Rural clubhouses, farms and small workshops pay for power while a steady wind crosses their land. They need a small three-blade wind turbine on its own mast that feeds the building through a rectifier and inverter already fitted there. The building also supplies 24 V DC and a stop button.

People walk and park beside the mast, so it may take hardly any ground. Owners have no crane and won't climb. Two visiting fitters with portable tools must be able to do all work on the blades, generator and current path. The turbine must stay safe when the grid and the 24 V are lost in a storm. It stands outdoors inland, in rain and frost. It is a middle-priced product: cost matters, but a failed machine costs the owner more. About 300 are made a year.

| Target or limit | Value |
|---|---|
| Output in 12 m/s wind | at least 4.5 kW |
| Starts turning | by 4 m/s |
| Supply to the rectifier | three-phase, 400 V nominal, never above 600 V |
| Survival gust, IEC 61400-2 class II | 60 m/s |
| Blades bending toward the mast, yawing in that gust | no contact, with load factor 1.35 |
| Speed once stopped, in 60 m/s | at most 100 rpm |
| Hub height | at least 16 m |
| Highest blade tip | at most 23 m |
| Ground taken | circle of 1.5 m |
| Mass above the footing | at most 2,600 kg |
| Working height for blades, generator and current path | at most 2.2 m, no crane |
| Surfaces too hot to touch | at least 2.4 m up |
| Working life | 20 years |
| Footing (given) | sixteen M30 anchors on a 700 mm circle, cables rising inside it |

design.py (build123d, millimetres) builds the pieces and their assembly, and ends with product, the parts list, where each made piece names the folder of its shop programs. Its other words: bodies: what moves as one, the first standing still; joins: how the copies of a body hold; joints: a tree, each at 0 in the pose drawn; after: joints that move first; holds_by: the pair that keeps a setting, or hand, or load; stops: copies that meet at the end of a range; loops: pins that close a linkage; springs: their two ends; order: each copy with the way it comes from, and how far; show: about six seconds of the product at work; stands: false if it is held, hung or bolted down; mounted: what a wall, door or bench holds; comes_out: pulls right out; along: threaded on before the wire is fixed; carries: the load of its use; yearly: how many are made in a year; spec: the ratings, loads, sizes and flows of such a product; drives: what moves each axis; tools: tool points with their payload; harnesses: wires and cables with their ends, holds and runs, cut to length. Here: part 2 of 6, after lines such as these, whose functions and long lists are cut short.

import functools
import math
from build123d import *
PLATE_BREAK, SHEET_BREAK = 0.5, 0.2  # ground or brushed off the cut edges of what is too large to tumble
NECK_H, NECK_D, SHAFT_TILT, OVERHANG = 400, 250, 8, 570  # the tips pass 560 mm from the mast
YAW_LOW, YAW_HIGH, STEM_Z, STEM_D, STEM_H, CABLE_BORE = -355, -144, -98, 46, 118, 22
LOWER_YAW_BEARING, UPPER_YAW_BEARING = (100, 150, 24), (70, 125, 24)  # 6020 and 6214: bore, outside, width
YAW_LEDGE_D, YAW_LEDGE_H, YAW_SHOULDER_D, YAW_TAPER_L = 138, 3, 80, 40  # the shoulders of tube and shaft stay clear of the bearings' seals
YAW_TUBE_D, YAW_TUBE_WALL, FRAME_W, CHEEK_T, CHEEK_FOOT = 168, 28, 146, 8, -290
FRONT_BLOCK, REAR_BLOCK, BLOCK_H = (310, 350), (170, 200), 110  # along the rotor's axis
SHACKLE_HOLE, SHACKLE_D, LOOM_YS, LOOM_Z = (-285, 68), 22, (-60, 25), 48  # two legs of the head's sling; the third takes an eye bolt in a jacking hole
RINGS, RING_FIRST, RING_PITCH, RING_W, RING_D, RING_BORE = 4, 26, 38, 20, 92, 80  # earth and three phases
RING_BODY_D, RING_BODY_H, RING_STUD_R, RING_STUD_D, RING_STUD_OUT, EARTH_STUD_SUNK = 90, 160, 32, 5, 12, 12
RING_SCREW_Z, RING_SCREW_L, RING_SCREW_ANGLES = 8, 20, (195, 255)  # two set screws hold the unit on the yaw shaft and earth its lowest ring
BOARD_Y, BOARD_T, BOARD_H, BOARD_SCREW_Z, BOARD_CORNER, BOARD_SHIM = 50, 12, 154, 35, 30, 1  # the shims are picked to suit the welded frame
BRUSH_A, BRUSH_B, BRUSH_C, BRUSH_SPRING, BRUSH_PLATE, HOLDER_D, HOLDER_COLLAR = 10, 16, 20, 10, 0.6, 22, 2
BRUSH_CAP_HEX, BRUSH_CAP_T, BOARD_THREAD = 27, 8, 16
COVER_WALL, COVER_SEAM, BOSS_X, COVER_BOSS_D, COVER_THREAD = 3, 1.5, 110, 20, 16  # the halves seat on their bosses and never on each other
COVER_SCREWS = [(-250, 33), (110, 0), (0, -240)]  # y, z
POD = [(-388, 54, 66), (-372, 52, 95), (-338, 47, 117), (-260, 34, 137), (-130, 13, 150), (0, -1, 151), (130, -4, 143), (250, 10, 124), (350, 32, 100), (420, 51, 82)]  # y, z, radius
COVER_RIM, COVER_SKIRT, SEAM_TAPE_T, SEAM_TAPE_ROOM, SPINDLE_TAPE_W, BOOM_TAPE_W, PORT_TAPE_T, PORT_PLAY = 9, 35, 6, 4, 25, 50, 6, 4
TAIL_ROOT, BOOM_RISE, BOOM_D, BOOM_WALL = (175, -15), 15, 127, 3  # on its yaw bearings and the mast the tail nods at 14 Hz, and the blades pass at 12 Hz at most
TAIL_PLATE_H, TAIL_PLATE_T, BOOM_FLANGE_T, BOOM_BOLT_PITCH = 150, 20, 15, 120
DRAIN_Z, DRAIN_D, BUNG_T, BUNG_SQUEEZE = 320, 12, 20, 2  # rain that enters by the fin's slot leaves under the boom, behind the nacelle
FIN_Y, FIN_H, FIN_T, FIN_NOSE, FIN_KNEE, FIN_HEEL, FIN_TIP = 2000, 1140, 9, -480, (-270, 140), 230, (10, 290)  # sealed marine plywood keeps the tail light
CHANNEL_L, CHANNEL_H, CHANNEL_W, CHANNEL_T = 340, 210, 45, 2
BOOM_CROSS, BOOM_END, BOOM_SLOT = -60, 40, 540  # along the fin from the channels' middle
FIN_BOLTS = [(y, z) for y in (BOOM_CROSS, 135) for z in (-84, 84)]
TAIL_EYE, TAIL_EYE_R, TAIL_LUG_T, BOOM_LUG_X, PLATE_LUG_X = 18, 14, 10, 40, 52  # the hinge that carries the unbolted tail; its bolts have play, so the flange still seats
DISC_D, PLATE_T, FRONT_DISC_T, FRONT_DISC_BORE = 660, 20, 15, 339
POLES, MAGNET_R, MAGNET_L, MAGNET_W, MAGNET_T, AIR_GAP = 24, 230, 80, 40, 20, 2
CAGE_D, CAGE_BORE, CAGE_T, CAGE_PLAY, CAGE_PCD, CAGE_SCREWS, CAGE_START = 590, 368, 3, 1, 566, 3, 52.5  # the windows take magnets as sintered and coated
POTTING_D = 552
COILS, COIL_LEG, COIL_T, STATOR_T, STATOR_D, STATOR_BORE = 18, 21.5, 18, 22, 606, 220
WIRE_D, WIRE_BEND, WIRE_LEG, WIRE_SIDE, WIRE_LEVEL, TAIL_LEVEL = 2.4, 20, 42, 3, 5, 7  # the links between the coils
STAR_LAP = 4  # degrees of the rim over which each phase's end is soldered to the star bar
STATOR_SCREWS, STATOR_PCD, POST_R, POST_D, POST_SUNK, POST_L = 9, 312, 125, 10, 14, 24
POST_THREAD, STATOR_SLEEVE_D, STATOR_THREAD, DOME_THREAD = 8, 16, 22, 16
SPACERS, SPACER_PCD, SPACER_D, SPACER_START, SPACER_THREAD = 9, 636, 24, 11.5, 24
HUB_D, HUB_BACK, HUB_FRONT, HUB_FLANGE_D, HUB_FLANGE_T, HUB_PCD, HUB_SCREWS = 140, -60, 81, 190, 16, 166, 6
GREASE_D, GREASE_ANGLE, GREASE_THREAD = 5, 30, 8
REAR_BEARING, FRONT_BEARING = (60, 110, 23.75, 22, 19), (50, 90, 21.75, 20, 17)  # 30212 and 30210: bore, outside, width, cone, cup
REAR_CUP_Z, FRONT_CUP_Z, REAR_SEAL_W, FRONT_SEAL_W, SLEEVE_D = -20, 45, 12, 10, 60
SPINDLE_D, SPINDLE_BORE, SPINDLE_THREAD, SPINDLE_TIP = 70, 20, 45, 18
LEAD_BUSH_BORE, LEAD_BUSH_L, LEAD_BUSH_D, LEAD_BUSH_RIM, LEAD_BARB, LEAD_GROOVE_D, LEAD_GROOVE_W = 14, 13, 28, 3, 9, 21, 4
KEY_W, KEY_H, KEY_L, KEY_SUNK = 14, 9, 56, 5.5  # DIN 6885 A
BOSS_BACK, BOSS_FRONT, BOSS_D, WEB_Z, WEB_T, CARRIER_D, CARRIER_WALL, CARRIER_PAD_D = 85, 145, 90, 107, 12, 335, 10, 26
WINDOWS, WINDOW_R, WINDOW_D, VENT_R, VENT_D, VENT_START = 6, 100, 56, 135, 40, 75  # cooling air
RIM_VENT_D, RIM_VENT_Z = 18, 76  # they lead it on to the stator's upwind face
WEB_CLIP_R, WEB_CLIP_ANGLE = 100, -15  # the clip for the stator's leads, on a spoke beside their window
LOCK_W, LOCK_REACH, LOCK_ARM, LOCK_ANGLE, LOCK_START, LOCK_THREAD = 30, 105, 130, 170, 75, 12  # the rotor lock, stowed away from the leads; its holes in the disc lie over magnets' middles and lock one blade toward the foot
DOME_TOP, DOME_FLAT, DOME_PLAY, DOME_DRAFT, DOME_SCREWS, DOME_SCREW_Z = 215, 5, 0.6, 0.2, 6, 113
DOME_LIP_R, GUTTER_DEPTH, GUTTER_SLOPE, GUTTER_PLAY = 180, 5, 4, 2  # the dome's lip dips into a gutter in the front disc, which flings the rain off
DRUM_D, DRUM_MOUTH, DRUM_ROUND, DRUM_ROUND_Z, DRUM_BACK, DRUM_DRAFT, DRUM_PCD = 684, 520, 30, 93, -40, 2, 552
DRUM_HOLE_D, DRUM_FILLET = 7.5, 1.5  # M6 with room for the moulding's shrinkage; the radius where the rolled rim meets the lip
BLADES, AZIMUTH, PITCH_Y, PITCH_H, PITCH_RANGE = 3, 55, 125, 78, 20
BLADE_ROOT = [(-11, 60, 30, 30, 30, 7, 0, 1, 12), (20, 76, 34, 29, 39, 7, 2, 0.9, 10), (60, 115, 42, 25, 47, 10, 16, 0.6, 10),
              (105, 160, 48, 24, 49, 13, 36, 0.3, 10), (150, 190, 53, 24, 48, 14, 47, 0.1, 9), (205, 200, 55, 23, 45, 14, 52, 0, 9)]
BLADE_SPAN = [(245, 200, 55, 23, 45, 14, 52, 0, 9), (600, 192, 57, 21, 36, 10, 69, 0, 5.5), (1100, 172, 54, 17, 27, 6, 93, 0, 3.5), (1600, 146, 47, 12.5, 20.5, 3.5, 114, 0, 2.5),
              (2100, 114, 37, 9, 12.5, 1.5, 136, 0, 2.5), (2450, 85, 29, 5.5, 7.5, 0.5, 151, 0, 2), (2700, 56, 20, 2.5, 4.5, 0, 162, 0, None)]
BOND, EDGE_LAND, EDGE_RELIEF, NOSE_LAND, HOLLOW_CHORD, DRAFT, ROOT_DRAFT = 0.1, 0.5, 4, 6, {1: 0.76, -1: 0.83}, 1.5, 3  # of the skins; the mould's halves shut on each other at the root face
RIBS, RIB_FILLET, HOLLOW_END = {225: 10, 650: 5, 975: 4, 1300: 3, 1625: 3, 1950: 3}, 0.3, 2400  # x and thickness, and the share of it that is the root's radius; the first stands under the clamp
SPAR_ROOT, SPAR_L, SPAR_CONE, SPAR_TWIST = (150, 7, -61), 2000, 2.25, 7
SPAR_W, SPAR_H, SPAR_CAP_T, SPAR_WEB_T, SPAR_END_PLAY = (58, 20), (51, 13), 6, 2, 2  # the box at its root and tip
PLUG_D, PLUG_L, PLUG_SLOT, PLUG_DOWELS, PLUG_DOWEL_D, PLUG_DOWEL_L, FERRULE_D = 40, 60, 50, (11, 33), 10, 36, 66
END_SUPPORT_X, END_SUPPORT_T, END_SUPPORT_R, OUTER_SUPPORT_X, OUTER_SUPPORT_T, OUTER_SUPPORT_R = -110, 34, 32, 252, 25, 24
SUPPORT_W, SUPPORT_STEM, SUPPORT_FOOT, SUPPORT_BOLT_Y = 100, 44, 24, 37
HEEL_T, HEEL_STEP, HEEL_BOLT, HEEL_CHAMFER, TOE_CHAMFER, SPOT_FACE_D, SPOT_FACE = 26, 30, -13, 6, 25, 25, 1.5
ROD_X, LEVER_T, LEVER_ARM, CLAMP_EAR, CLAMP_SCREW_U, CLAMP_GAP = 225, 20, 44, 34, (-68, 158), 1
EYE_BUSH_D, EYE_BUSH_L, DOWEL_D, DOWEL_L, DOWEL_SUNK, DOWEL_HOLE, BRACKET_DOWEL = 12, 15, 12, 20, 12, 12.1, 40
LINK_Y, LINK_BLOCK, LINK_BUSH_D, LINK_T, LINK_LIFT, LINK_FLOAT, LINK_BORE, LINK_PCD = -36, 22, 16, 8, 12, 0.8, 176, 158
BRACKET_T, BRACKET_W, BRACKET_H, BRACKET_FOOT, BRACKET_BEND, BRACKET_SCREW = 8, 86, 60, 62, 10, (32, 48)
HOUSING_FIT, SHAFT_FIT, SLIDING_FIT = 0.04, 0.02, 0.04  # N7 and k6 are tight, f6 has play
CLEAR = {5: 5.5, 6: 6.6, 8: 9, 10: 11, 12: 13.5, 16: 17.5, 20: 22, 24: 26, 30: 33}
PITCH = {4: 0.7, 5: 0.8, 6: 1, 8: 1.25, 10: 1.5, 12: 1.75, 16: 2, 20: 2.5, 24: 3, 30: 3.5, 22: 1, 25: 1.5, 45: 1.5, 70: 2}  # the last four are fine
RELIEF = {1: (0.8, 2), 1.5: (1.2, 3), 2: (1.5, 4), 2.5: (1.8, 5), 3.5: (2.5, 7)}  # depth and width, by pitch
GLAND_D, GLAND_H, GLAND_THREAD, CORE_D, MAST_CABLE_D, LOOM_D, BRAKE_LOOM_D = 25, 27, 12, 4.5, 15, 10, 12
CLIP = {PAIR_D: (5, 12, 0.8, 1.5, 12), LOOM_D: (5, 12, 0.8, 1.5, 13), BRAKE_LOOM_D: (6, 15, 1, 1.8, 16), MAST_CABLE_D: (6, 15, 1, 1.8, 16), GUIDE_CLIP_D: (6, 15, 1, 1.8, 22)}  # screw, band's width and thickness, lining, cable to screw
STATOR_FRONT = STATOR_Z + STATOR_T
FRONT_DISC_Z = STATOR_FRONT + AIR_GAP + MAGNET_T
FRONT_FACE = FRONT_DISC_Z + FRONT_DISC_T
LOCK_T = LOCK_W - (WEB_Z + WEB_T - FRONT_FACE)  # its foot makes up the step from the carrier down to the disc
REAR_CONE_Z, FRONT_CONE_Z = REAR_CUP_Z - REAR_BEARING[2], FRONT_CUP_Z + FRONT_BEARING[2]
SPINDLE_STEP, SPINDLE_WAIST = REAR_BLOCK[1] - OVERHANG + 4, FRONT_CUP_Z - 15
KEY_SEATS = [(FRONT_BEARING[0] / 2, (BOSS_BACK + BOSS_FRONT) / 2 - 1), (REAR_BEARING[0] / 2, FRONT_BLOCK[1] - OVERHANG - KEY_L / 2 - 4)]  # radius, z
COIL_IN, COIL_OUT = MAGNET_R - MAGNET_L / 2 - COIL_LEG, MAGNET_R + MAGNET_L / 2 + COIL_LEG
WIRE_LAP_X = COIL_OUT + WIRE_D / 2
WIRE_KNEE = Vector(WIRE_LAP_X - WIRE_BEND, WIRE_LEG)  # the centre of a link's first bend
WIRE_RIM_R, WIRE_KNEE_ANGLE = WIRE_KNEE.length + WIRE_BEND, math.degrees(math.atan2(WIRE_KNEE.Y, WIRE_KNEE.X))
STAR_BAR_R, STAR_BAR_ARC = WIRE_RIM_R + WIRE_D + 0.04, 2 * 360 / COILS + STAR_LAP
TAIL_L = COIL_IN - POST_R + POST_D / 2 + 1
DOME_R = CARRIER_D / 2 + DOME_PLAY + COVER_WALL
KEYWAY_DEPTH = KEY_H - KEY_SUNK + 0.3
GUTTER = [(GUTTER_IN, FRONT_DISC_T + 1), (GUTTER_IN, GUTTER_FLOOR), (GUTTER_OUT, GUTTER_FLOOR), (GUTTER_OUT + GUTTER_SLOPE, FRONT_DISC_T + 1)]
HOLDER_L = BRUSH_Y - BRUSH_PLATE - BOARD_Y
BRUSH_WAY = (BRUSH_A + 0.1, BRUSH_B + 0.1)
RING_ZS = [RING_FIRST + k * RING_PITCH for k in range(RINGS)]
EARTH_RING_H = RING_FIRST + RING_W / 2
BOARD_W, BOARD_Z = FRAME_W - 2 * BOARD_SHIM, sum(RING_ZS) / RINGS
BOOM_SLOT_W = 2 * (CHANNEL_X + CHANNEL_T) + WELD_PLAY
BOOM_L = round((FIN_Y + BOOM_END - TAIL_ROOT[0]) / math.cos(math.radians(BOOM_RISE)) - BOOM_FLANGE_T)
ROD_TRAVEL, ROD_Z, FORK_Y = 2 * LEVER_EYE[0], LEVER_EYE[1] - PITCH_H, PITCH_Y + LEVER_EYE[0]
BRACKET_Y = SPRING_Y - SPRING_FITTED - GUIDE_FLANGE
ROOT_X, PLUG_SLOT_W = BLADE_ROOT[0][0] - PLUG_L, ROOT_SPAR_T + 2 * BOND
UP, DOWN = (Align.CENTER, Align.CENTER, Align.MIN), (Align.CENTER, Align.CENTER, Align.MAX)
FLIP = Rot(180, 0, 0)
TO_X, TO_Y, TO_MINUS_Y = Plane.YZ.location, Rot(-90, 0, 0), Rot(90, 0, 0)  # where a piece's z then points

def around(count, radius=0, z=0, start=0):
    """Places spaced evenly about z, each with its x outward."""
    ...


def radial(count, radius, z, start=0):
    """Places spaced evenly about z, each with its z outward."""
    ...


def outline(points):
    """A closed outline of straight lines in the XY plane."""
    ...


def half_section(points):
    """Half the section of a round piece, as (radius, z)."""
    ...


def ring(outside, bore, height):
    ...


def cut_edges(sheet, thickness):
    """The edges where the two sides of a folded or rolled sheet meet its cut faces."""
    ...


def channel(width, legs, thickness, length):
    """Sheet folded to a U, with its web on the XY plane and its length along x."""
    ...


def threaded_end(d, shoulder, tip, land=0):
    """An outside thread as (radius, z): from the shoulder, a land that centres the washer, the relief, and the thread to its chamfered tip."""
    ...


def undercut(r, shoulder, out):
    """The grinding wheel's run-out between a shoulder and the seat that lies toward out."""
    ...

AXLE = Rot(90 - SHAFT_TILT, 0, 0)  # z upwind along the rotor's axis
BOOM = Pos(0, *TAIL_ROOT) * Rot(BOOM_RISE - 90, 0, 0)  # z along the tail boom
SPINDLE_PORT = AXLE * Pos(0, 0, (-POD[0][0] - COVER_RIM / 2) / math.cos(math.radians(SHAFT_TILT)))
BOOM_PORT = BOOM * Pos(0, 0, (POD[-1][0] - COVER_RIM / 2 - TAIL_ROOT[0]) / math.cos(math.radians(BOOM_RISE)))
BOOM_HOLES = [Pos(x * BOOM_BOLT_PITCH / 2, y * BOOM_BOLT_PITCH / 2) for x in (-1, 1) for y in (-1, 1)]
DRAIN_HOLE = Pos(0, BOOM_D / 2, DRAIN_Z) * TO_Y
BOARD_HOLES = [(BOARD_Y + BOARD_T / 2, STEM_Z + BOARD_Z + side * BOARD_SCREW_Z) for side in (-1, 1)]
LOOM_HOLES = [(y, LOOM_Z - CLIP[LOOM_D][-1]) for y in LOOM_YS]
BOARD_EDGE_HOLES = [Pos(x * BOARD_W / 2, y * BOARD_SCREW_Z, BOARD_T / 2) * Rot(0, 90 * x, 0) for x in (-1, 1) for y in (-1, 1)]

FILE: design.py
def make_yaw_tube():
    low, high = YAW_LOW - 2, YAW_HIGH + UPPER_YAW_BEARING[2] + 2
    outside, bore, ledge, shoulder = YAW_TUBE_D / 2, YAW_TUBE_D / 2 - YAW_TUBE_WALL, YAW_LEDGE_D / 2, YAW_LOW + LOWER_YAW_BEARING[2]
    lower, upper = ((bearing[1] - HOUSING_FIT) / 2 for bearing in (LOWER_YAW_BEARING, UPPER_YAW_BEARING))
    with BuildPart() as part:
        revolve(half_section([(lower + 1, low), (outside, low), (outside, high), (upper + 1, high), (upper, high - 2), (upper, YAW_HIGH), (bore, YAW_HIGH),
                              (bore, shoulder + YAW_LEDGE_H), (ledge, shoulder + YAW_LEDGE_H), (ledge, shoulder), (lower, shoulder), (lower, low + 2)]), Axis.Z)
        with Locations(*around(2, FRAME_W / 2 + 10, CHEEK_FOOT)):
            Box(20, YAW_TUBE_D, -CHEEK_FOOT, align=UP, mode=Mode.SUBTRACT)  # flats for the cheeks
    return part.part


def make_frame_cheek():
    nose = [(AXLE * Pos(0, side * BLOCK_H / 2, FRONT_BLOCK[1])).position for side in (-1, 1)]
    tail = [(BOOM * Pos(0, side * TAIL_PLATE_H / 2)).position for side in (-1, 1)]
    with BuildPart() as part:
        with BuildSketch() as plate:
            add(outline([*[(p.Y, p.Z) for p in nose + tail], (70, -112), (45, CHEEK_FOOT), (-45, CHEEK_FOOT), (-70, -105)]))
            fillet(plate.vertices().filter_by_position(Axis.Y, -120, -100), 30)
            with Locations(*BOARD_HOLES):
                Circle(CLEAR[5] / 2, mode=Mode.SUBTRACT)
            with Locations(*LOOM_HOLES):
                Circle(5 / 2, mode=Mode.SUBTRACT)  # M5
            with Locations(SHACKLE_HOLE):
                Circle(SHACKLE_D / 2, mode=Mode.SUBTRACT)
        extrude(amount=CHEEK_T / 2, both=True)
    return part.part


def make_front_spindle_block():
    with BuildPart() as part:
        Box(FRAME_W, BLOCK_H, FRONT_BLOCK[1] - FRONT_BLOCK[0], align=UP)
        with Locations((0, 0, FRONT_BLOCK[1] - FRONT_BLOCK[0])):
            CounterSinkHole(REAR_BEARING[0] / 2, REAR_BEARING[0] / 2 + 1, counter_sink_angle=90)
        Box(REAR_BEARING[0] + 2 * KEYWAY_DEPTH, KEY_W, BLOCK_H, mode=Mode.SUBTRACT)
    return part.part


def make_rear_spindle_block():
    with BuildPart() as part:
        Box(FRAME_W, BLOCK_H, REAR_BLOCK[1] - REAR_BLOCK[0], align=UP)
        Hole(FRONT_BEARING[0] / 2)
    return part.part


def make_tail_plate():
    with BuildPart() as part:
        Box(FRAME_W, TAIL_PLATE_H, TAIL_PLATE_T, align=DOWN)
        with Locations(*BOOM_HOLES):
            Hole(12 / 2)  # M12
        Hole(8 / 2)  # M8 earth point
    return part.part


def make_cover_boss():
    length = BOSS_X - FRAME_W / 2 - CHEEK_T
    with BuildPart() as part:
        Cylinder(COVER_BOSS_D / 2, length, align=UP)
        chamfer(part.edges().sort_by(Axis.Z)[-1], 0.5)
        with Locations((0, 0, length)):
            Hole(6 / 2, COVER_THREAD)  # M6
    return part.part


def make_slip_ring():
    with BuildPart() as part:
        with BuildSketch() as face:
            Circle(RING_D / 2)
            Circle(RING_BORE / 2, mode=Mode.SUBTRACT)
            with Locations((RING_STUD_R, 0)):  # the lug reaches in to this ring's own stud
                Circle(RING_STUD_D)
                Rectangle(RING_BORE / 2 - RING_STUD_R + 2, 2 * RING_STUD_D, align=(Align.MIN, Align.CENTER))
            fillet(face.vertices().filter_by(lambda v: abs(abs(v.Y) - RING_STUD_D) < 0.01 and v.X > RING_STUD_R + 1), 5.5)
            with Locations((RING_STUD_R, 0)):
                Circle(RING_STUD_D / 2 + 0.05, mode=Mode.SUBTRACT)
        extrude(amount=RING_W / 2, both=True)
    return part.part


RING_TURNS = around(RINGS, start=45)
RING_PLACES = [turn * Pos(0, 0, z) for turn, z in zip(RING_TURNS, RING_ZS)][1:]
STUD_PLACES = [turn * Pos(RING_STUD_R, 0, RING_BODY_H) for turn in RING_TURNS]
RING_SCREW_HOLES = [hole for angle in RING_SCREW_ANGLES for hole in radial(1, RING_D / 2, RING_SCREW_Z, angle)]


def earth_ring_blank():
    return ring(RING_D, STEM_D + 0.05, EARTH_RING_H)


def make_earth_ring():
    """The foot of the slip ring unit: it slides on the yaw shaft's stem, and so bonds the head to the mast."""
    with BuildPart() as part:
        add(earth_ring_blank())
        with Locations((RING_STUD_R, 0, EARTH_RING_H)):
            Hole(RING_STUD_D / 2 + 0.05, EARTH_STUD_SUNK)
        with Locations(*RING_SCREW_HOLES):
            Hole(8 / 2, RING_D / 3)  # M8
    return part.part


def ring_stud(foot):
    with BuildPart() as part:
        with Locations((0, 0, RING_STUD_OUT)):
            Cylinder(RING_STUD_D / 2, RING_BODY_H + RING_STUD_OUT - foot, align=DOWN)  # M5 where it stands out of the resin
        chamfer(part.edges().sort_by(Axis.Z)[-1], 0.5)
    return part.part


def make_ring_stud():
    return ring_stud(RING_ZS[1] - RING_W / 2)


def make_earth_ring_stud():
    return ring_stud(EARTH_RING_H - EARTH_STUD_SUNK + 2)


def make_slip_ring_body():
    with BuildPart() as part:
        add(Pos(0, 0, EARTH_RING_H) * ring(RING_BODY_D, CABLE_BORE, RING_BODY_H - EARTH_RING_H))
        Cylinder(STEM_D / 2 + 0.25, STEM_H + 1, align=UP, mode=Mode.SUBTRACT)
        slip_ring, stud = make_slip_ring(), make_ring_stud()
        add([place * slip_ring for place in RING_PLACES], mode=Mode.SUBTRACT)
        with Locations(*[place * Pos(RING_STUD_R, 0) for place in RING_PLACES]):
            Cylinder(RING_STUD_D / 2 + 0.5, RING_W, mode=Mode.SUBTRACT)  # the soldered joints
        add([STUD_PLACES[0] * make_earth_ring_stud(), *[place * stud for place in STUD_PLACES[1:]]], mode=Mode.SUBTRACT)
    return part.part


def make_brush_board():
    with BuildPart() as part:
        Box(BOARD_W, BOARD_H, BOARD_T, align=UP)
        chamfer(part.edges().filter_by(Axis.Z), BOARD_CORNER)  # the leads pass a corner
        with GridLocations(1, RING_PITCH, 1, RINGS):
            Hole(HOLDER_D / 2)
        with Locations(*BOARD_EDGE_HOLES):
            Hole(5 / 2, BOARD_THREAD)  # M5
    return part.part


def make_brush_holder():
    collar, seat = HOLDER_D / 2 + 2, HOLDER_D / 2 + 0.04  # pressed into the board
    with BuildPart() as part:
        revolve(half_section([(0, -HOLDER_COLLAR), (collar, -HOLDER_COLLAR), (collar, 0), (seat, 0), (seat, BOARD_T - 1.5), (seat - 0.3, BOARD_T - 0.5),
                              *threaded_end(HOLDER_D, BOARD_T - 0.5, HOLDER_L), (0, HOLDER_L)]), Axis.Z)
        Box(*BRUSH_WAY, 3 * HOLDER_L, mode=Mode.SUBTRACT)
    return part.part


def make_brush_cap():
    with BuildPart() as part:
        with Locations((0, 0, -BRUSH_CAP_T)):
            add(hexagon(BRUSH_CAP_HEX, 2 * BRUSH_CAP_T))
        Cylinder(HOLDER_D / 2, BRUSH_CAP_T, align=DOWN, mode=Mode.SUBTRACT)  # M22 x 1
        Cylinder(HOLDER_D / 2 + 0.2, RELIEF[PITCH[HOLDER_D]][1], align=DOWN, mode=Mode.SUBTRACT)
        Hole(5 / 2)  # M5 terminal
    return part.part


@functools.cache
def nacelle_body(wall):
    """The pod and its neck as one solid, less a wall all round."""
    sections = []
    for k, (y, z, r) in enumerate(POD):
        before, after = POD[max(k - 1, 0)], POD[min(k + 1, len(POD) - 1)]
        slope = (after[2] - before[2]) / (after[0] - before[0])
        sections.append(Face(Wire.make_circle(r - wall * math.hypot(1, slope), Plane((0, y, z), (-1, 0, 0), (0, 1, 0)))))
    with BuildPart() as part:
        loft(sections)
        with Locations((0, 0, 2 - NECK_H)):
            Cylinder(NECK_D / 2 - wall, NECK_H - 2, rotation=(0, 0, 180), align=UP)
        fillet(part.faces().filter_by(GeomType.CYLINDER).edges().filter_by(GeomType.BSPLINE), 30 + wall)
    return part.part


def pod_length(wall):
    """What lies between the pod's two end walls."""
    with BuildPart() as part, Locations((0, (POD[0][0] + POD[-1][0]) / 2)):
        Box(2 * NECK_D, POD[-1][0] - POD[0][0] - 2 * wall, 3 * NECK_H)
    return part.part


def seam_face(wall):
    """The nacelle's section at its seam, less a wall all round."""
    with BuildPart() as part:
        add(nacelle_body(wall))
        add(pod_length(wall), mode=Mode.INTERSECT)
        split(bisect_by=Plane.YZ.offset(COVER_SEAM / 2))
    return Pos(-COVER_SEAM / 2, 0) * part.faces().filter_by(Plane.YZ)[0]


def nacelle_ports(play):
    """The room round the spindle and the boom where they leave the nacelle."""
    with BuildPart() as part:
        for place, diameter, width in ((SPINDLE_PORT, SPINDLE_D, SPINDLE_TAPE_W), (BOOM_PORT, BOOM_D, BOOM_TAPE_W)):
            with Locations(place):
                Cylinder(diameter / 2 + play, 1.5 * width)
    return part.part


@functools.cache
def make_right_nacelle_cover():
    seats = [Pos(BOSS_X, y, z) * TO_X for y, z in COVER_SCREWS]
    with BuildPart() as room:
        extrude(seam_face(COVER_RIM), NECK_D, (1, 0, 0))  # the wall thickens to a rim along the seam
        add(nacelle_body(COVER_WALL), mode=Mode.INTERSECT)
        with Locations(*seats):
            Cone(13, 31, 50, align=UP, mode=Mode.SUBTRACT)
    with BuildPart() as part:
        add(nacelle_body(0))
        split(bisect_by=Plane.YZ.offset(COVER_SEAM / 2))
        add(room.part, mode=Mode.SUBTRACT)
        extrude(seam_face(COVER_WALL), SEAM_TAPE_ROOM / 2, (1, 0, 0), mode=Mode.SUBTRACT)  # the rebate for the seam tape
        with Locations((0, 0, -NECK_H)):
            Cylinder(NECK_D / 2 - COVER_WALL - 1, COVER_SKIRT, align=UP, mode=Mode.SUBTRACT)  # the skirt turns round the yaw flange
        add(nacelle_ports(PORT_PLAY), mode=Mode.SUBTRACT)
        with Locations(*[seat * Pos(0, 0, COVER_WALL) for seat in seats]):
            Cone(11, 29, 50, align=UP, mode=Mode.SUBTRACT)  # dimples for the screws
            Hole(CLEAR[6] / 2, 2 * COVER_WALL)
    return part.part


def make_left_nacelle_cover():
    right = make_right_nacelle_cover()
    with BuildPart() as part:
        add(right)
        mirror(about=Plane.YZ, mode=Mode.REPLACE)
    return part.part


# ======== Tail
def make_boom_flange():
    with BuildPart() as part:
        with BuildSketch():
            RectangleRounded(TAIL_PLATE_H, TAIL_PLATE_H, (TAIL_PLATE_H - BOOM_BOLT_PITCH) / 2)
            Circle(BOOM_D / 2 - BOOM_WALL, mode=Mode.SUBTRACT)
            with Locations(*BOOM_HOLES):
                Circle(CLEAR[12] / 2, mode=Mode.SUBTRACT)
        extrude(amount=BOOM_FLANGE_T)
    return part.part


def make_tail_lug():
    """Half a knuckle of the tail's hinge: one stands on the tail plate, its twin on the boom's flange."""
    with BuildPart() as part:
        with BuildSketch(Plane.YZ):
            Circle(TAIL_EYE_R)
            Rectangle(TAIL_EYE, TAIL_EYE_R, align=Align.MIN)
            Circle(CLEAR[12] / 2, mode=Mode.SUBTRACT)
        extrude(amount=TAIL_LUG_T / 2, both=True)
    return part.part


def make_boom_bung():
    """Closed-cell EPDM, bedded in sealant: it shuts the boom off from the nacelle."""
    with BuildPart() as part:
        Cylinder((BOOM_D + BUNG_SQUEEZE) / 2 - BOOM_WALL, BUNG_T, align=DOWN)
    return part.part


def make_tail_boom():
    with BuildPart() as part:
        add(ring(BOOM_D, BOOM_D - 2 * BOOM_WALL, BOOM_L))
        chamfer(part.faces().sort_by(Axis.Z)[-1].outer_wire().edges(), PLATE_BREAK)
        with Locations((0, 0, BOOM_L)):
            Box(BOOM_SLOT_W, 2 * BOOM_D, BOOM_SLOT, align=DOWN, mode=Mode.SUBTRACT)
        with Locations(Pos(0, 0, BOOM_L - BOOM_SLOT) * TO_Y):
            Hole(BOOM_SLOT_W / 2)
        with Locations(DRAIN_HOLE):
            Hole(DRAIN_D / 2, 2 * BOOM_WALL)
    return part.part


def make_boom_cap():
    """Shuts one half of the boom's slotted end against the rain."""
    with BuildPart() as part:
        with BuildSketch():
            Circle(BOOM_D / 2 - 1)
            split(bisect_by=Plane.YZ.offset(BOOM_SLOT_W / 2))
        extrude(amount=CHANNEL_T)
    return part.part


def make_fin_channel():
    with BuildPart() as part:
        add(channel(CHANNEL_H, CHANNEL_W, CHANNEL_T, CHANNEL_L))
        chamfer(cut_edges(part.part, CHANNEL_T), SHEET_BREAK)
        with Locations(*FIN_BOLTS):
            Hole(CLEAR[8] / 2)
    return part.part


def make_tail_fin():
    upper = [(FIN_NOSE, 35), FIN_KNEE, (FIN_TIP[0], FIN_H / 2), (FIN_TIP[1], FIN_H / 2)]
    with BuildPart() as part:
        with BuildSketch() as sheet:
            add(outline([*upper, (FIN_HEEL, 0), *[(x, -y) for x, y in upper[::-1]]]))
            fillet(sheet.vertices(), 45)
            with Locations(*FIN_BOLTS):
                Circle(CLEAR[8] / 2, mode=Mode.SUBTRACT)
        extrude(amount=FIN_T / 2, both=True)
    return part.part


# ======== Generator
HUB_HOLES = around(HUB_SCREWS, HUB_PCD / 2)
LINK_HOLES = around(HUB_SCREWS, LINK_PCD / 2, start=180 / HUB_SCREWS)
SPACER_HOLES = around(SPACERS, SPACER_PCD / 2, start=SPACER_START)
DRUM_HOLES = around(SPACERS, DRUM_PCD / 2, start=SPACER_START + 180 / SPACERS)
JACK_HOLES = around(3, SPACER_PCD / 2, start=SPACER_START + 60)
CAGE_HOLES = around(CAGE_SCREWS, CAGE_PCD / 2, start=CAGE_START)
VENT_HOLES = around(BLADES, VENT_R, start=VENT_START)
WINDOW_HOLES = around(WINDOWS, WINDOW_R, start=360 / COILS)
NIPPLE_HOLE = Rot(0, 0, GREASE_ANGLE) * Pos(HUB_PCD / 2 - 4, 0, PLATE_T + HUB_FLANGE_T)
WEB_CLIP = Rot(0, 0, WEB_CLIP_ANGLE) * Pos(WEB_CLIP_R, 0, WEB_Z + WEB_T)
WEB_CLIP_HOLE = WEB_CLIP * Pos(CLIP[LOOM_D][-1], 0)
LOCK = Rot(0, 0, LOCK_ANGLE) * Pos(LOCK_ARM, 0, WEB_Z + WEB_T) * Rot(0, 0, -90)
LOCK_EYES = [Pos(side * LOCK_REACH / 2, 0) for side in (-1, 1)]  # the second is in its foot
LOCK_DISC_HOLES = around(BLADES, math.hypot(LOCK_ARM, 1.5 * LOCK_REACH), FRONT_DISC_T, LOCK_START)
GREASE_WAY = Rot(0, 0, GREASE_ANGLE) * Pos(HUB_FLANGE_D / 2, 0, PLATE_T + 6) * TO_X
STATOR_HOLES = around(STATOR_SCREWS, STATOR_PCD / 2, start=180 / COILS)

RIM_VENTS = radial(STATOR_SCREWS, CARRIER_D / 2, RIM_VENT_Z, 180 / COILS + 180 / STATOR_SCREWS)
COIL_PLACES = around(COILS, z=STATOR_T / 2)
POST_PLACES = around(COILS, POST_R, STATOR_T - POST_SUNK)[:3]
POST_CROSS_HOLE = Pos(POST_D / 2, 0, POST_SUNK - STATOR_T / 2 + TAIL_LEVEL) * TO_X
LINK_PLACES = [place * Pos(0, 0, WIRE_LEVEL * (k % 3 - 1)) for k, place in enumerate(COIL_PLACES[:-3])]  # each phase on its own level
STAR_PLACES = [place * Pos(0, 0, -WIRE_LEVEL) for place in COIL_PLACES[-3:]]
STAR_BAR_PLACE = STAR_PLACES[0] * Rot(0, 0, WIRE_KNEE_ANGLE)
TAIL_PLACES = [place * Pos(COIL_IN, 0, TAIL_LEVEL) * TO_X for place in COIL_PLACES[:3]]
KEY_PLACES = [place * Rot(0, 90, 0) for r, z in KEY_SEATS for place in around(2, r - KEY_SUNK, z)]  # two in each seat, for the brake's torque
SUPPORT_HOLES = [Pos(x, PITCH_Y + side * SUPPORT_BOLT_Y) for x in (END_SUPPORT_X + HEEL_BOLT, OUTER_SUPPORT_X + OUTER_SUPPORT_T / 2) for side in (-1, 1)]
BRACKET_HOLES = [Pos(ROD_X + side * BRACKET_SCREW[0], BRACKET_Y - BRACKET_T + BRACKET_SCREW[1]) for side in (-1, 1)]
DOWEL_HOLES = [arm * Pos(*spot) * FLIP for arm in around(BLADES) for spot in ((END_SUPPORT_X + HEEL_BOLT, PITCH_Y), (ROD_X, BRACKET_Y - BRACKET_T + BRACKET_DOWEL))]


def make_spindle():
    """The main shaft stands still: the hub turns on it, its nose holds the stator, and the leads pass through it."""
    big, small, land, bore = (REAR_BEARING[0] - SLIDING_FIT) / 2, (FRONT_BEARING[0] - SLIDING_FIT) / 2, SPINDLE_D / 2, SPINDLE_BORE / 2
    rear, front = (REAR_BEARING[0] + SHAFT_FIT) / 2, (FRONT_BEARING[0] + SHAFT_FIT) / 2
    nut, step, collar = REAR_BLOCK[0] - OVERHANG, SPINDLE_STEP, FRONT_BLOCK[1] - OVERHANG
    tail, nose, waist = nut - SPINDLE_TIP, BOSS_FRONT + SPINDLE_TIP, SPINDLE_WAIST
    with BuildPart() as part:
        revolve(half_section([*threaded_end(SPINDLE_THREAD, nut + 2, tail)[::-1], (small - 1, nut + 2), (small, nut + 4), (small, step), (big, step + 10), *undercut(big, collar, -1)[::-1],
                              (land, collar), (land, REAR_CONE_Z - 3), (land - 1, REAR_CONE_Z), *undercut(rear, REAR_CONE_Z, 1), (rear, waist - 10), (front, waist),
                              (front, FRONT_CONE_Z - 1), *undercut(small, FRONT_CONE_Z - 1, 1), (small, BOSS_FRONT - 2), (small - 0.5, BOSS_FRONT - 1), *threaded_end(SPINDLE_THREAD, BOSS_FRONT - 1, nose),
                              (bore + 2, nose), (bore, nose - 3.5), (bore, tail + 3.5), (bore + 2, tail)]), Axis.Z)
        with Locations((0, 0, tail + LEAD_BARB), (0, 0, nose - LEAD_BARB - LEAD_GROOVE_W)):
            Cylinder(LEAD_GROOVE_D / 2, LEAD_GROOVE_W, align=UP, mode=Mode.SUBTRACT)  # for the lead bushes' barbs
        key = make_key()
        add([place * key for place in KEY_PLACES], mode=Mode.SUBTRACT)
    return part.part


def make_lead_bush():
    """Snapped into each end of the spindle, it keeps the leads off the steel."""
    bore, seat, rim, barb = LEAD_BUSH_BORE / 2, SPINDLE_BORE / 2 - 0.05, LEAD_BUSH_D / 2, -LEAD_BARB - 0.2
    with BuildPart() as part:
        revolve(half_section([(bore, -LEAD_BUSH_L), (seat - 0.5, -LEAD_BUSH_L), (seat + 0.4, barb - 1), (seat + 0.4, barb), (seat, barb), (seat, 0),
                              (rim, 0), (rim, LEAD_BUSH_RIM), (bore + 1.5, LEAD_BUSH_RIM), (bore, LEAD_BUSH_RIM - 1.5)]), Axis.Z)
    return part.part


def make_hub():
    r, rear, front, flange = HUB_D / 2 - 0.02, (REAR_BEARING[1] - HOUSING_FIT) / 2, (FRONT_BEARING[1] - HOUSING_FIT) / 2, PLATE_T + HUB_FLANGE_T
    with BuildPart() as part:
        revolve(half_section([(rear + 0.5, HUB_BACK), (r - 2, HUB_BACK), (r, HUB_BACK + 2), (r, PLATE_T), (HUB_FLANGE_D / 2, PLATE_T), (HUB_FLANGE_D / 2, flange), (front + 20, flange), (front + 14, flange + 6),
                              (front + 14, HUB_FRONT - 2), (front + 12, HUB_FRONT), (front + 0.5, HUB_FRONT), (front, HUB_FRONT - 1), (front, FRONT_CUP_Z), (front - 4, FRONT_CUP_Z),
                              (rear - 5, REAR_CUP_Z), (rear, REAR_CUP_Z), (rear, HUB_BACK + 1)]), Axis.Z)
        with Locations(*HUB_HOLES):
            Hole(CLEAR[12] / 2)
        with Locations(GREASE_WAY):
            Hole(GREASE_D / 2, HUB_FLANGE_D / 2 - front + 4)  # to the room between the bearings
        with Locations(GREASE_WAY, NIPPLE_HOLE):
            Hole(6 / 2, GREASE_THREAD)  # M6, for the plug and the nipple
    return part.part


def make_bearing_spacer():
    """Ground to length: it sets the play of the two taper roller bearings."""
    length = FRONT_CONE_Z - FRONT_BEARING[3] - REAR_CONE_Z - REAR_BEARING[3]
    big, small = REAR_BEARING[0] / 2, FRONT_BEARING[0] / 2
    with BuildPart() as part:
        revolve(half_section([(big + 0.1, 0), (big + 5, 0), (big + 5, length - 16), (small + 5, length - 5), (small + 5, length), (small + 0.1, length), (small + 0.1, length - 10), (big + 0.1, length - 20)]), Axis.Z)
    return part.part


def make_seal_sleeve():
    r, bore, length = SLEEVE_D / 2, FRONT_BEARING[0] / 2, BOSS_BACK - FRONT_CONE_Z
    with BuildPart() as part:
        revolve(half_section([(bore + 0.5, 0), (r - 0.8, 0), (r, 2), (r, length), (bore, length), (bore, 0.5)]), Axis.Z)  # the taper leads it under the seal's lip
    return part.part


def make_hub_plate():
    """Carries the blades on its back and is the generator's rear magnet disc."""
    with BuildPart() as part:
        with BuildSketch():
            Circle(DISC_D / 2)
            for places, diameter in (([Pos()], HUB_D), (HUB_HOLES, 12), (LINK_HOLES + CAGE_HOLES, 5), (SPACER_HOLES, CLEAR[12]), (VENT_HOLES, VENT_D),
                                     ([arm * hole for arm in around(BLADES) for hole in SUPPORT_HOLES], 12), ([arm * hole for arm in around(BLADES) for hole in BRACKET_HOLES], 8)):  # 5, 8 and 12 are tapped
                with Locations(*places):
                    Circle(diameter / 2, mode=Mode.SUBTRACT)
        extrude(amount=PLATE_T)
        with Locations(*DOWEL_HOLES):
            Hole(DOWEL_D / 2, DOWEL_SUNK)  # the dowels take the blades' pull and the springs' push
    return part.part


def make_front_magnet_disc():
    with BuildPart() as part:
        add(ring(DISC_D, FRONT_DISC_BORE, FRONT_DISC_T))
        revolve(half_section(GUTTER), Axis.Z, mode=Mode.SUBTRACT)
        with Locations(*SPACER_HOLES):
            Hole(CLEAR[12] / 2)
        with Locations(*DRUM_HOLES):
            Hole(6 / 2)  # M6
        with Locations(*CAGE_HOLES):
            Hole(5 / 2)  # M5
        with Locations(*LOCK_DISC_HOLES):
            Hole(10 / 2, LOCK_THREAD)  # M10
        with Locations(*JACK_HOLES):
            Hole(12 / 2)  # M12: jacking screws pass the stator's rim, bear on the hub plate and lower the disc against the magnets' pull
    return part.part


def make_magnet_cage():
    """Spaces the magnets while their glue sets, and keeps them from sliding."""
    with BuildPart() as part:
        with BuildSketch():
            Circle(CAGE_D / 2)
            Circle(CAGE_BORE / 2, mode=Mode.SUBTRACT)
            with PolarLocations(MAGNET_R, POLES):
                Rectangle(MAGNET_L + CAGE_PLAY, MAGNET_W + CAGE_PLAY, mode=Mode.SUBTRACT)
            with Locations(*CAGE_HOLES):
                Circle(CLEAR[5] / 2, mode=Mode.SUBTRACT)
        extrude(amount=CAGE_T)
    return part.part


def make_magnet():
    with BuildPart() as part:
        Box(MAGNET_L, MAGNET_W, MAGNET_T, align=UP)
        chamfer(part.edges().filter_by(Axis.Z), 1)
    return part.part


def make_magnet_potting():
    """Resin, poured on the cage and level with the pole faces: it seals the magnets' sides and glue lines."""
    magnet = make_magnet()
    with BuildPart() as part:
        add(ring(POTTING_D, CAGE_BORE, MAGNET_T - CAGE_T))
        add([place * magnet for place in around(POLES, MAGNET_R, -CAGE_T)], mode=Mode.SUBTRACT)
    return part.part


def make_disc_spacer():
    length = FRONT_DISC_Z - PLATE_T
    with BuildPart() as part:
        Cylinder(SPACER_D / 2, length, align=UP)
        chamfer(part.edges().filter_by(GeomType.CIRCLE), 0.5)
        with Locations((0, 0, 0), (0, 0, length)):
            Hole(12 / 2, SPACER_THREAD)  # M12
    return part.part


@functools.cache
def make_coil():
    half = math.pi / COILS
    corners = [(x, x * math.tan(half) - (COIL_LEG + 1) / math.cos(half)) for x in (MAGNET_R - MAGNET_L / 2, MAGNET_R + MAGNET_L / 2)]
    with BuildSketch() as eye:
        add(outline([*corners, *[(x, -y) for x, y in corners[::-1]]]))
        fillet(eye.vertices(), 6)
    with BuildPart() as part:
        with BuildSketch():
            add(eye.sketch)
            offset(amount=COIL_LEG)
            add(eye.sketch, mode=Mode.SUBTRACT)
        extrude(amount=COIL_T / 2, both=True)
    return part.part


def post_blank():
    r = POST_D / 2
    with BuildPart() as part:
        revolve(half_section([(0, 0), (r, 0), (r, 4), (r - 1.5, 4), (r - 1.5, 8), (r, 8), (r, POST_L), (0, POST_L)]), Axis.Z)  # the groove keys it in the resin
    return part.part


def make_stator_post():
    with BuildPart() as part:
        add(post_blank())
        with Locations((0, 0, POST_L)):
            Hole(4 / 2, POST_THREAD)  # M4
        with Locations(POST_CROSS_HOLE):
            Hole(WIRE_D / 2 + 0.05)
    return part.part


def make_stator_sleeve():
    """Cast in: it takes the screw's clamping force off the resin."""
    r, bore, groove = STATOR_SLEEVE_D / 2, CLEAR[8] / 2, STATOR_T / 2 - 2
    with BuildPart() as part:
        revolve(half_section([(bore, 0), (r, 0), (r, groove), (r - 1, groove), (r - 1, groove + 4), (r, groove + 4), (r, STATOR_T), (bore, STATOR_T)]), Axis.Z)
    return part.part


def make_coil_link():
    """A wire lapped on the end of one coil, led round the stator's rim, and lapped on the start of the next coil of its phase."""
    near = [Vector(WIRE_LAP_X, WIRE_SIDE), Vector(WIRE_LAP_X, WIRE_LEG), WIRE_KNEE.normalized() * WIRE_RIM_R]
    far = [Vector(p.X, -p.Y).rotate(Axis.Z, 3 * 360 / COILS) for p in near]
    with BuildPart() as part:
        with BuildLine():
            run = Line(near[0], near[1])
            for end in (near[2], far[2], far[1]):
                run = TangentArc(run @ 1, end, tangent=run % 1)
            Line(far[1], far[0])
        with BuildSketch(Plane(near[0], z_dir=(0, 1, 0))):
            Circle(WIRE_D / 2)
        sweep()
    return part.part


def make_star_link():
    """Leads the end of a phase's last coil to the star bar."""
    knee = WIRE_KNEE.normalized() * WIRE_RIM_R
    with BuildPart() as part:
        with BuildLine():
            run = Line((WIRE_LAP_X, WIRE_SIDE), (WIRE_LAP_X, WIRE_LEG))
            for end in (knee, knee.rotate(Axis.Z, STAR_LAP)):
                run = TangentArc(run @ 1, end, tangent=run % 1)
        with BuildSketch(Plane((WIRE_LAP_X, WIRE_SIDE), z_dir=(0, 1, 0))):
            Circle(WIRE_D / 2)
        sweep()
    return part.part


def make_star_bar():
    with BuildPart() as part:
        with BuildSketch(Plane.XZ), Locations((STAR_BAR_R, 0)):
            Circle(WIRE_D / 2)
        revolve(axis=Axis.Z, revolution_arc=STAR_BAR_ARC)
    return part.part


def star_joint():
    """The room that a star link's soldered lap on the star bar takes."""
    with BuildPart() as part, Locations(Rot(0, 0, WIRE_KNEE_ANGLE + STAR_LAP / 2) * Pos((WIRE_RIM_R + STAR_BAR_R) / 2, 0)):
        Box(2 * WIRE_D + 2, math.radians(STAR_LAP) * STAR_BAR_R + 4, WIRE_D + 1)
    return part.part


def make_phase_tail():
    with BuildPart() as part:
        Cylinder(WIRE_D / 2, TAIL_L, align=DOWN)
    return part.part


def soldered_laps():
    """The room that a coil's two ends take, soldered to their links and sleeved."""
    with BuildPart() as part:
        with Locations((COIL_OUT, 0)):
            Box(2 * WIRE_D + 1, WIRE_LEG, COIL_T - 4)
    return part.part


def make_stator_casting():
    inserts = [(soldered_laps(), COIL_PLACES), (make_coil(), COIL_PLACES), (post_blank(), POST_PLACES), (make_stator_sleeve(), STATOR_HOLES),
               (make_phase_tail(), TAIL_PLACES), (make_coil_link(), LINK_PLACES), (star_joint(), STAR_PLACES), (make_star_link(), STAR_PLACES), (make_star_bar(), [STAR_BAR_PLACE])]
    with BuildPart() as part:
        add(ring(STATOR_D, STATOR_BORE, STATOR_T))
        with Locations(*STATOR_HOLES):
            Hole(STATOR_SLEEVE_D / 2 - 2)
        for insert, places in inserts:
            add([place * insert for place in places], mode=Mode.SUBTRACT)
    return part.part


def carrier_wheel(stock=0):
    """Boss, web and rim, with a pad inside the rim for each stator screw; the faces that stay as cast have draft. The stock lies on the rim's back."""
    bore, boss, rim, back, top = FRONT_BEARING[0] / 2, BOSS_D / 2, CARRIER_D / 2, STATOR_FRONT - stock, WEB_Z + WEB_T
    with BuildPart() as hollow:
        with BuildSketch(Plane.XY.offset(WEB_Z)) as floor:
            Circle(rim - CARRIER_WALL)
            with Locations(*STATOR_HOLES):
                Circle(CARRIER_PAD_D / 2, mode=Mode.SUBTRACT)
            fillet(floor.vertices(), 10)
        extrude(amount=back - WEB_Z)
        draft(hollow.faces().filter_by(GeomType.CYLINDER), Plane.XY.offset(WEB_Z), 2)
        fillet(hollow.edges().group_by(Axis.Z)[-1], 5)
    with BuildPart() as part:
        revolve(half_section([(bore, back), (rim, back), (rim, top), (bore, top)]), Axis.Z)
        add(hollow.part, mode=Mode.SUBTRACT)
        revolve(half_section([(bore, BOSS_BACK), (boss - 1, BOSS_BACK), (boss, WEB_Z), (boss, top), (boss - 1, BOSS_FRONT), (bore, BOSS_FRONT)]), Axis.Z)
        fillet(part.edges().filter_by(GeomType.CIRCLE).filter_by(lambda edge: abs(edge.radius - boss) < 0.01), 8)
        with Locations((0, 0, WEB_Z)), Locations(*WINDOW_HOLES):
            Cone(WINDOW_D / 2 + 0.5, WINDOW_D / 2, WEB_T, align=UP, mode=Mode.SUBTRACT)
    return part.part


def make_stator_carrier():
    with BuildPart() as part:
        add(carrier_wheel())
        Box(FRONT_BEARING[0] + 2 * KEYWAY_DEPTH, KEY_W, BOSS_FRONT, align=UP, mode=Mode.SUBTRACT)
        with Locations((0, 0, STATOR_FRONT)), Locations(*STATOR_HOLES):
            Hole(8 / 2, STATOR_THREAD)  # M8
        with Locations(*radial(DOME_SCREWS, CARRIER_D / 2, DOME_SCREW_Z)):
            Hole(6 / 2, DOME_THREAD)  # M6
        with Locations(*RIM_VENTS):
            Hole(RIM_VENT_D / 2, 2 * CARRIER_WALL)
        with Locations(*[LOCK * eye for eye in LOCK_EYES]):
            Hole(10 / 2, 2 * WEB_T)  # M10
        with Locations(WEB_CLIP_HOLE):
            Hole(5 / 2)  # M5
    return part.part


def make_rotor_lock():
    """Stowed on the carrier with its foot up; turned over, it reaches from there to the front disc."""
    with BuildPart() as part:
        with BuildSketch():
            SlotCenterToCenter(LOCK_REACH, LOCK_W)
        extrude(amount=LOCK_W)
        with Locations(((LOCK_REACH - LOCK_W) / 2, 0, LOCK_T)):
            Box(2 * LOCK_REACH, 2 * LOCK_W, LOCK_W, align=(Align.MAX, Align.CENTER, Align.MIN), mode=Mode.SUBTRACT)
        with Locations(*LOCK_EYES):
            Hole(CLEAR[10] / 2)
    return part.part


def dome_shell():
    shoulder, brim, lip, wall = WEB_Z + WEB_T, FRONT_FACE + GUTTER_PLAY, FRONT_FACE - GUTTER_DEPTH + GUTTER_PLAY, COVER_WALL
    r, edge = DOME_R - DOME_DRAFT, DOME_LIP_R - DOME_DRAFT
    with BuildPart() as part:
        with BuildSketch(Plane.XZ):
            for less, mode in ((0, Mode.ADD), (wall, Mode.SUBTRACT)):
                with Locations((DOME_FLAT, shoulder)):
                    Ellipse(r - DOME_FLAT - less, DOME_TOP - shoulder - less, mode=mode)
                    Rectangle(DOME_FLAT, DOME_TOP - shoulder - less, align=(Align.MAX, Align.MIN), mode=mode)
            with Locations((0, shoulder)):
                Rectangle(DOME_R + 1, DOME_TOP, align=Align.MIN, mode=Mode.INTERSECT)
            add(outline([(r - wall, shoulder), (DOME_R - wall, brim), (edge - wall, brim), (DOME_LIP_R - wall, lip), (DOME_LIP_R, lip), (edge, brim + wall), (DOME_R, brim + wall), (r, shoulder)]))
        revolve(axis=Axis.Z)
    return part.part


def make_nose_dome():
    with BuildPart() as part:
        add(dome_shell())
        with Locations(*radial(DOME_SCREWS, DOME_R, DOME_SCREW_Z)):
            Hole(CLEAR[6] / 2, 2 * COVER_WALL)
    return part.part


def make_hub_cover():
    r, centre = DRUM_D / 2, (DRUM_D / 2 - DRUM_ROUND, DRUM_ROUND_Z)
    with BuildPart() as part:
        with BuildSketch(Plane.XZ) as shell:
            for wall, mode in ((0, Mode.ADD), (COVER_WALL, Mode.SUBTRACT)):
                lip = FRONT_FACE + COVER_WALL - wall
                add(outline([(DRUM_MOUTH / 2, DRUM_BACK), (r + DRUM_DRAFT - wall, DRUM_BACK), (r - wall, DRUM_ROUND_Z), (centre[0], lip), (DRUM_MOUTH / 2, lip)]), mode=mode)
                with Locations(centre):
                    Circle(DRUM_ROUND - wall, mode=mode)  # the rolled rim clears the spacers' screws
            for wall in (0, COVER_WALL):
                fillet(shell.vertices().sort_by_distance((centre[0] - DRUM_ROUND + wall, FRONT_FACE + COVER_WALL - wall, 0))[0], DRUM_FILLET + wall)
        revolve(axis=Axis.Z)
        with Locations(*DRUM_HOLES):
            Hole(DRUM_HOLE_D / 2)
    return part.part


# ======== Blades and pitch mechanism
CLAMP_HOLES = [Pos(u, 0) * TO_MINUS_Y for u in CLAMP_SCREW_U]
END_FOOT_HOLES, OUTER_FOOT_HOLES = ([Pos(side * SUPPORT_BOLT_Y, PITCH_H, z) * TO_Y for side in (-1, 1)] for z in (HEEL_BOLT, OUTER_SUPPORT_T / 2))
BRACKET_FOOT_HOLES = [Pos(side * BRACKET_SCREW[0], BRACKET_SCREW[1], BRACKET_T) for side in (-1, 1)]
GUIDE_HOLE = Pos(0, 0, -ROD_Z) * TO_MINUS_Y
END_DOWEL_HOLE, BRACKET_DOWEL_HOLE = Pos(0, PITCH_H, HEEL_BOLT) * TO_Y, Pos(0, BRACKET_DOWEL, BRACKET_T)
MOULD = Rot(-SPAR_TWIST, 0, 0)  # z along the way that the skins' moulds open
SPAR = Pos(*SPAR_ROOT) * Rot(0, SPAR_CONE, 0) * MOULD  # x along the spar, z upwind
PLUG_DOWEL_HOLES = [Pos(0, 0, PLUG_L - z) * TO_X for z in PLUG_DOWELS]
ROOT_SPAR_HOLES = [(ROOT_X + PLUG_L - x, 0) for x in PLUG_DOWELS]


def chord_frame(row):
    """A blade section's own axes, seen from the tip: x along the chord, y upwind."""
    return Pos(0, -row[6]) * Rot(0, 0, -row[5])


def foil_point(row, side, u, wall=0):
    """The point at the fraction u of the chord on the face (side 1) or back (-1): NACA four-digit thickness, blended to a circle at the root, and laid off along the mould's pull."""
    _, chord, lead, face, back, twist, _, roundness, _ = row
    naca = 2.969 * math.sqrt(u) - 1.26 * u - 3.516 * u**2 + 2.843 * u**3 - 1.036 * u**4
    circle = 2 * math.sqrt(u * (1 - u + (EDGE_LAND / chord) ** 2))
    height = (face if side > 0 else back) * ((1 - roundness) * naca + roundness * circle) + (1 - roundness) * EDGE_LAND * u - wall
    lean = (1 - roundness) * (1 - 2 * u) * DRAFT - side * (twist - SPAR_TWIST)
    return u * chord - lead + height * math.tan(math.radians(lean)), side * (height + BOND / 2)


def half_foil(row, side):
    nose, *points = [Vector(foil_point(row, side, (1 - math.cos(math.pi * k / 12)) / 2)) for k in (0.01, *range(13))]
    tail = points[-1] - points[-2]
    curve = Edge.make_spline(points, [100 * (nose - points[0]), ((1 - row[7]) * tail.X, tail.Y)], parameters=list(range(13)), scale=False)
    return closed(curve, (row[1] - row[2], points[0].Y))


def half_hollow(row, side):
    """The room under one skin; it slopes out to the glue lands along the two edges, and its corners are rounded with half the wall."""
    _, chord, *_, roundness, wall = row
    first = (wall + NOSE_LAND) / chord
    last = 1 - max(first, (1 - HOLLOW_CHORD[side]) * (1 - roundness))
    lining = Edge.make_spline([Vector(foil_point(row, side, first + (last - first) * k / 6, wall)) for k in range(7)], parameters=list(range(7)))
    room = Face(closed(lining, *[((lining @ end).X + out * (0.2 * abs((lining @ end).Y) + 1), -side) for end, out in ((1, 1), (0, -1))]))
    return room.fillet_2d(wall / 2, [corner for corner in room.vertices() if side * corner.Y > 0]).outer_wire()


def closed(curve, *corners):
    """A curve closed by straight lines through the corners."""
    points = [curve @ 1, *corners, curve @ 0]
    return Wire([curve, *(Edge.make_line(a, b) for a, b in zip(points, points[1:]))])


def station(row, wire):
    return Pos(row[0], 0, 0) * TO_X * chord_frame(row) * Face(wire)


def drafted(width, side, low, high):
    """A section that is so wide at y = 0 and widens toward the side."""
    flare = side * math.tan(math.radians(DRAFT))
    return outline([(-width / 2 - flare * low, low), (width / 2 + flare * low, low), (width / 2 + flare * high, high), (-width / 2 - flare * high, high)])


def cross_wall(x, thickness, side):
    """A wall across the blade, thicker toward its skin."""
    with BuildPart() as part:
        extrude(Pos(x, 0, (SPAR * Pos(x - SPAR_ROOT[0], 0)).position.Z) * MOULD * (Plane.XZ * drafted(thickness, side, -50, 50)), 200, both=True)
    return part.part


def spar_room(side, wider, under, over):
    """A strip along the spar, so much wider than its box, that reaches so far under and over the outside of one cap."""
    with BuildPart() as part:
        loft([Pos((SPAR * Pos(x, 0)).position) * MOULD * TO_X * Pos(0, side * depth / 2) * drafted(width + wider, -side * math.copysign(1, wider), *sorted((-side * under, side * over)))
              for x, width, depth in zip((-SPAR_END_PLAY, SPAR_L + SPAR_END_PLAY), SPAR_W, SPAR_H)])
    return part.part


def root_face(side):
    return Plane(Pos(ROOT_X, 0) * MOULD * Rot(0, side * ROOT_DRAFT, 0) * TO_X)


def blade_half(side):
    """One half of the blade as a solid: the round land for the ferrule, the root, the clamp's straight land, and the span."""
    with BuildPart() as part:
        for rows in ([(ROOT_X - 1, *BLADE_ROOT[0][1:]), BLADE_ROOT[0]], BLADE_ROOT, [BLADE_ROOT[-1], BLADE_SPAN[0]], BLADE_SPAN):
            loft([station(row, half_foil(row, side)) for row in rows])
        split(bisect_by=root_face(side))
    return part.part


def plug_socket():
    r = PLUG_D / 2 + BOND
    with BuildPart() as part:
        revolve(half_section([(0, 0), (r, 0), (r, PLUG_L + 1), (r - 8, PLUG_L + 9), (0, PLUG_L + 9)]), Axis.Z)
    return Pos(ROOT_X, 0) * MOULD * TO_X * part.part


def rib_roots_rounded(bay, side):
    """The room between two ribs, with a radius where each of them meets the skin."""
    with BuildPart() as part:
        add(bay)
        for x, thickness in RIBS.items():
            for flank in part.faces().filter_by(lambda face: abs(face.center().X - x) < thickness and abs(face.normal_at().X) > 0.99):
                mouth = flank.edges().filter_by(lambda edge: edge.length > 50).sort_by(Axis.Z)[::side][0]
                fillet(flank.edges().filter_by(lambda edge: not edge.is_same(mouth)), RIB_FILLET * thickness)
    return part.part


def blade_hollow(side):
    with BuildPart() as part:
        for rows in (BLADE_ROOT, [BLADE_ROOT[-1], BLADE_SPAN[0]], [row for row in BLADE_SPAN if row[-1]]):
            loft([station(row, half_hollow(row, side)) for row in rows])
        add([cross_wall(x, thickness, side) for x, thickness in {**RIBS, HOLLOW_END + 100: 200}.items()], mode=Mode.SUBTRACT)
        add([rib_roots_rounded(bay, side) for bay in part.solids()], mode=Mode.REPLACE)
        add(spar_room(side, -SPAR_WEB_T, 10, 20), mode=Mode.SUBTRACT)  # the land under the spar's cap
        add(spar_room(side, 2 * BOND, SPAR_H[0], BOND))
        add(plug_socket())
    return part.part


def blade_skin(side):
    with BuildPart() as part:
        add(blade_half(side))
        add(blade_hollow(side), mode=Mode.SUBTRACT)
    return part.part


def make_blade_face_skin():
    return blade_skin(1)


def make_blade_back_skin():
    return blade_skin(-1)
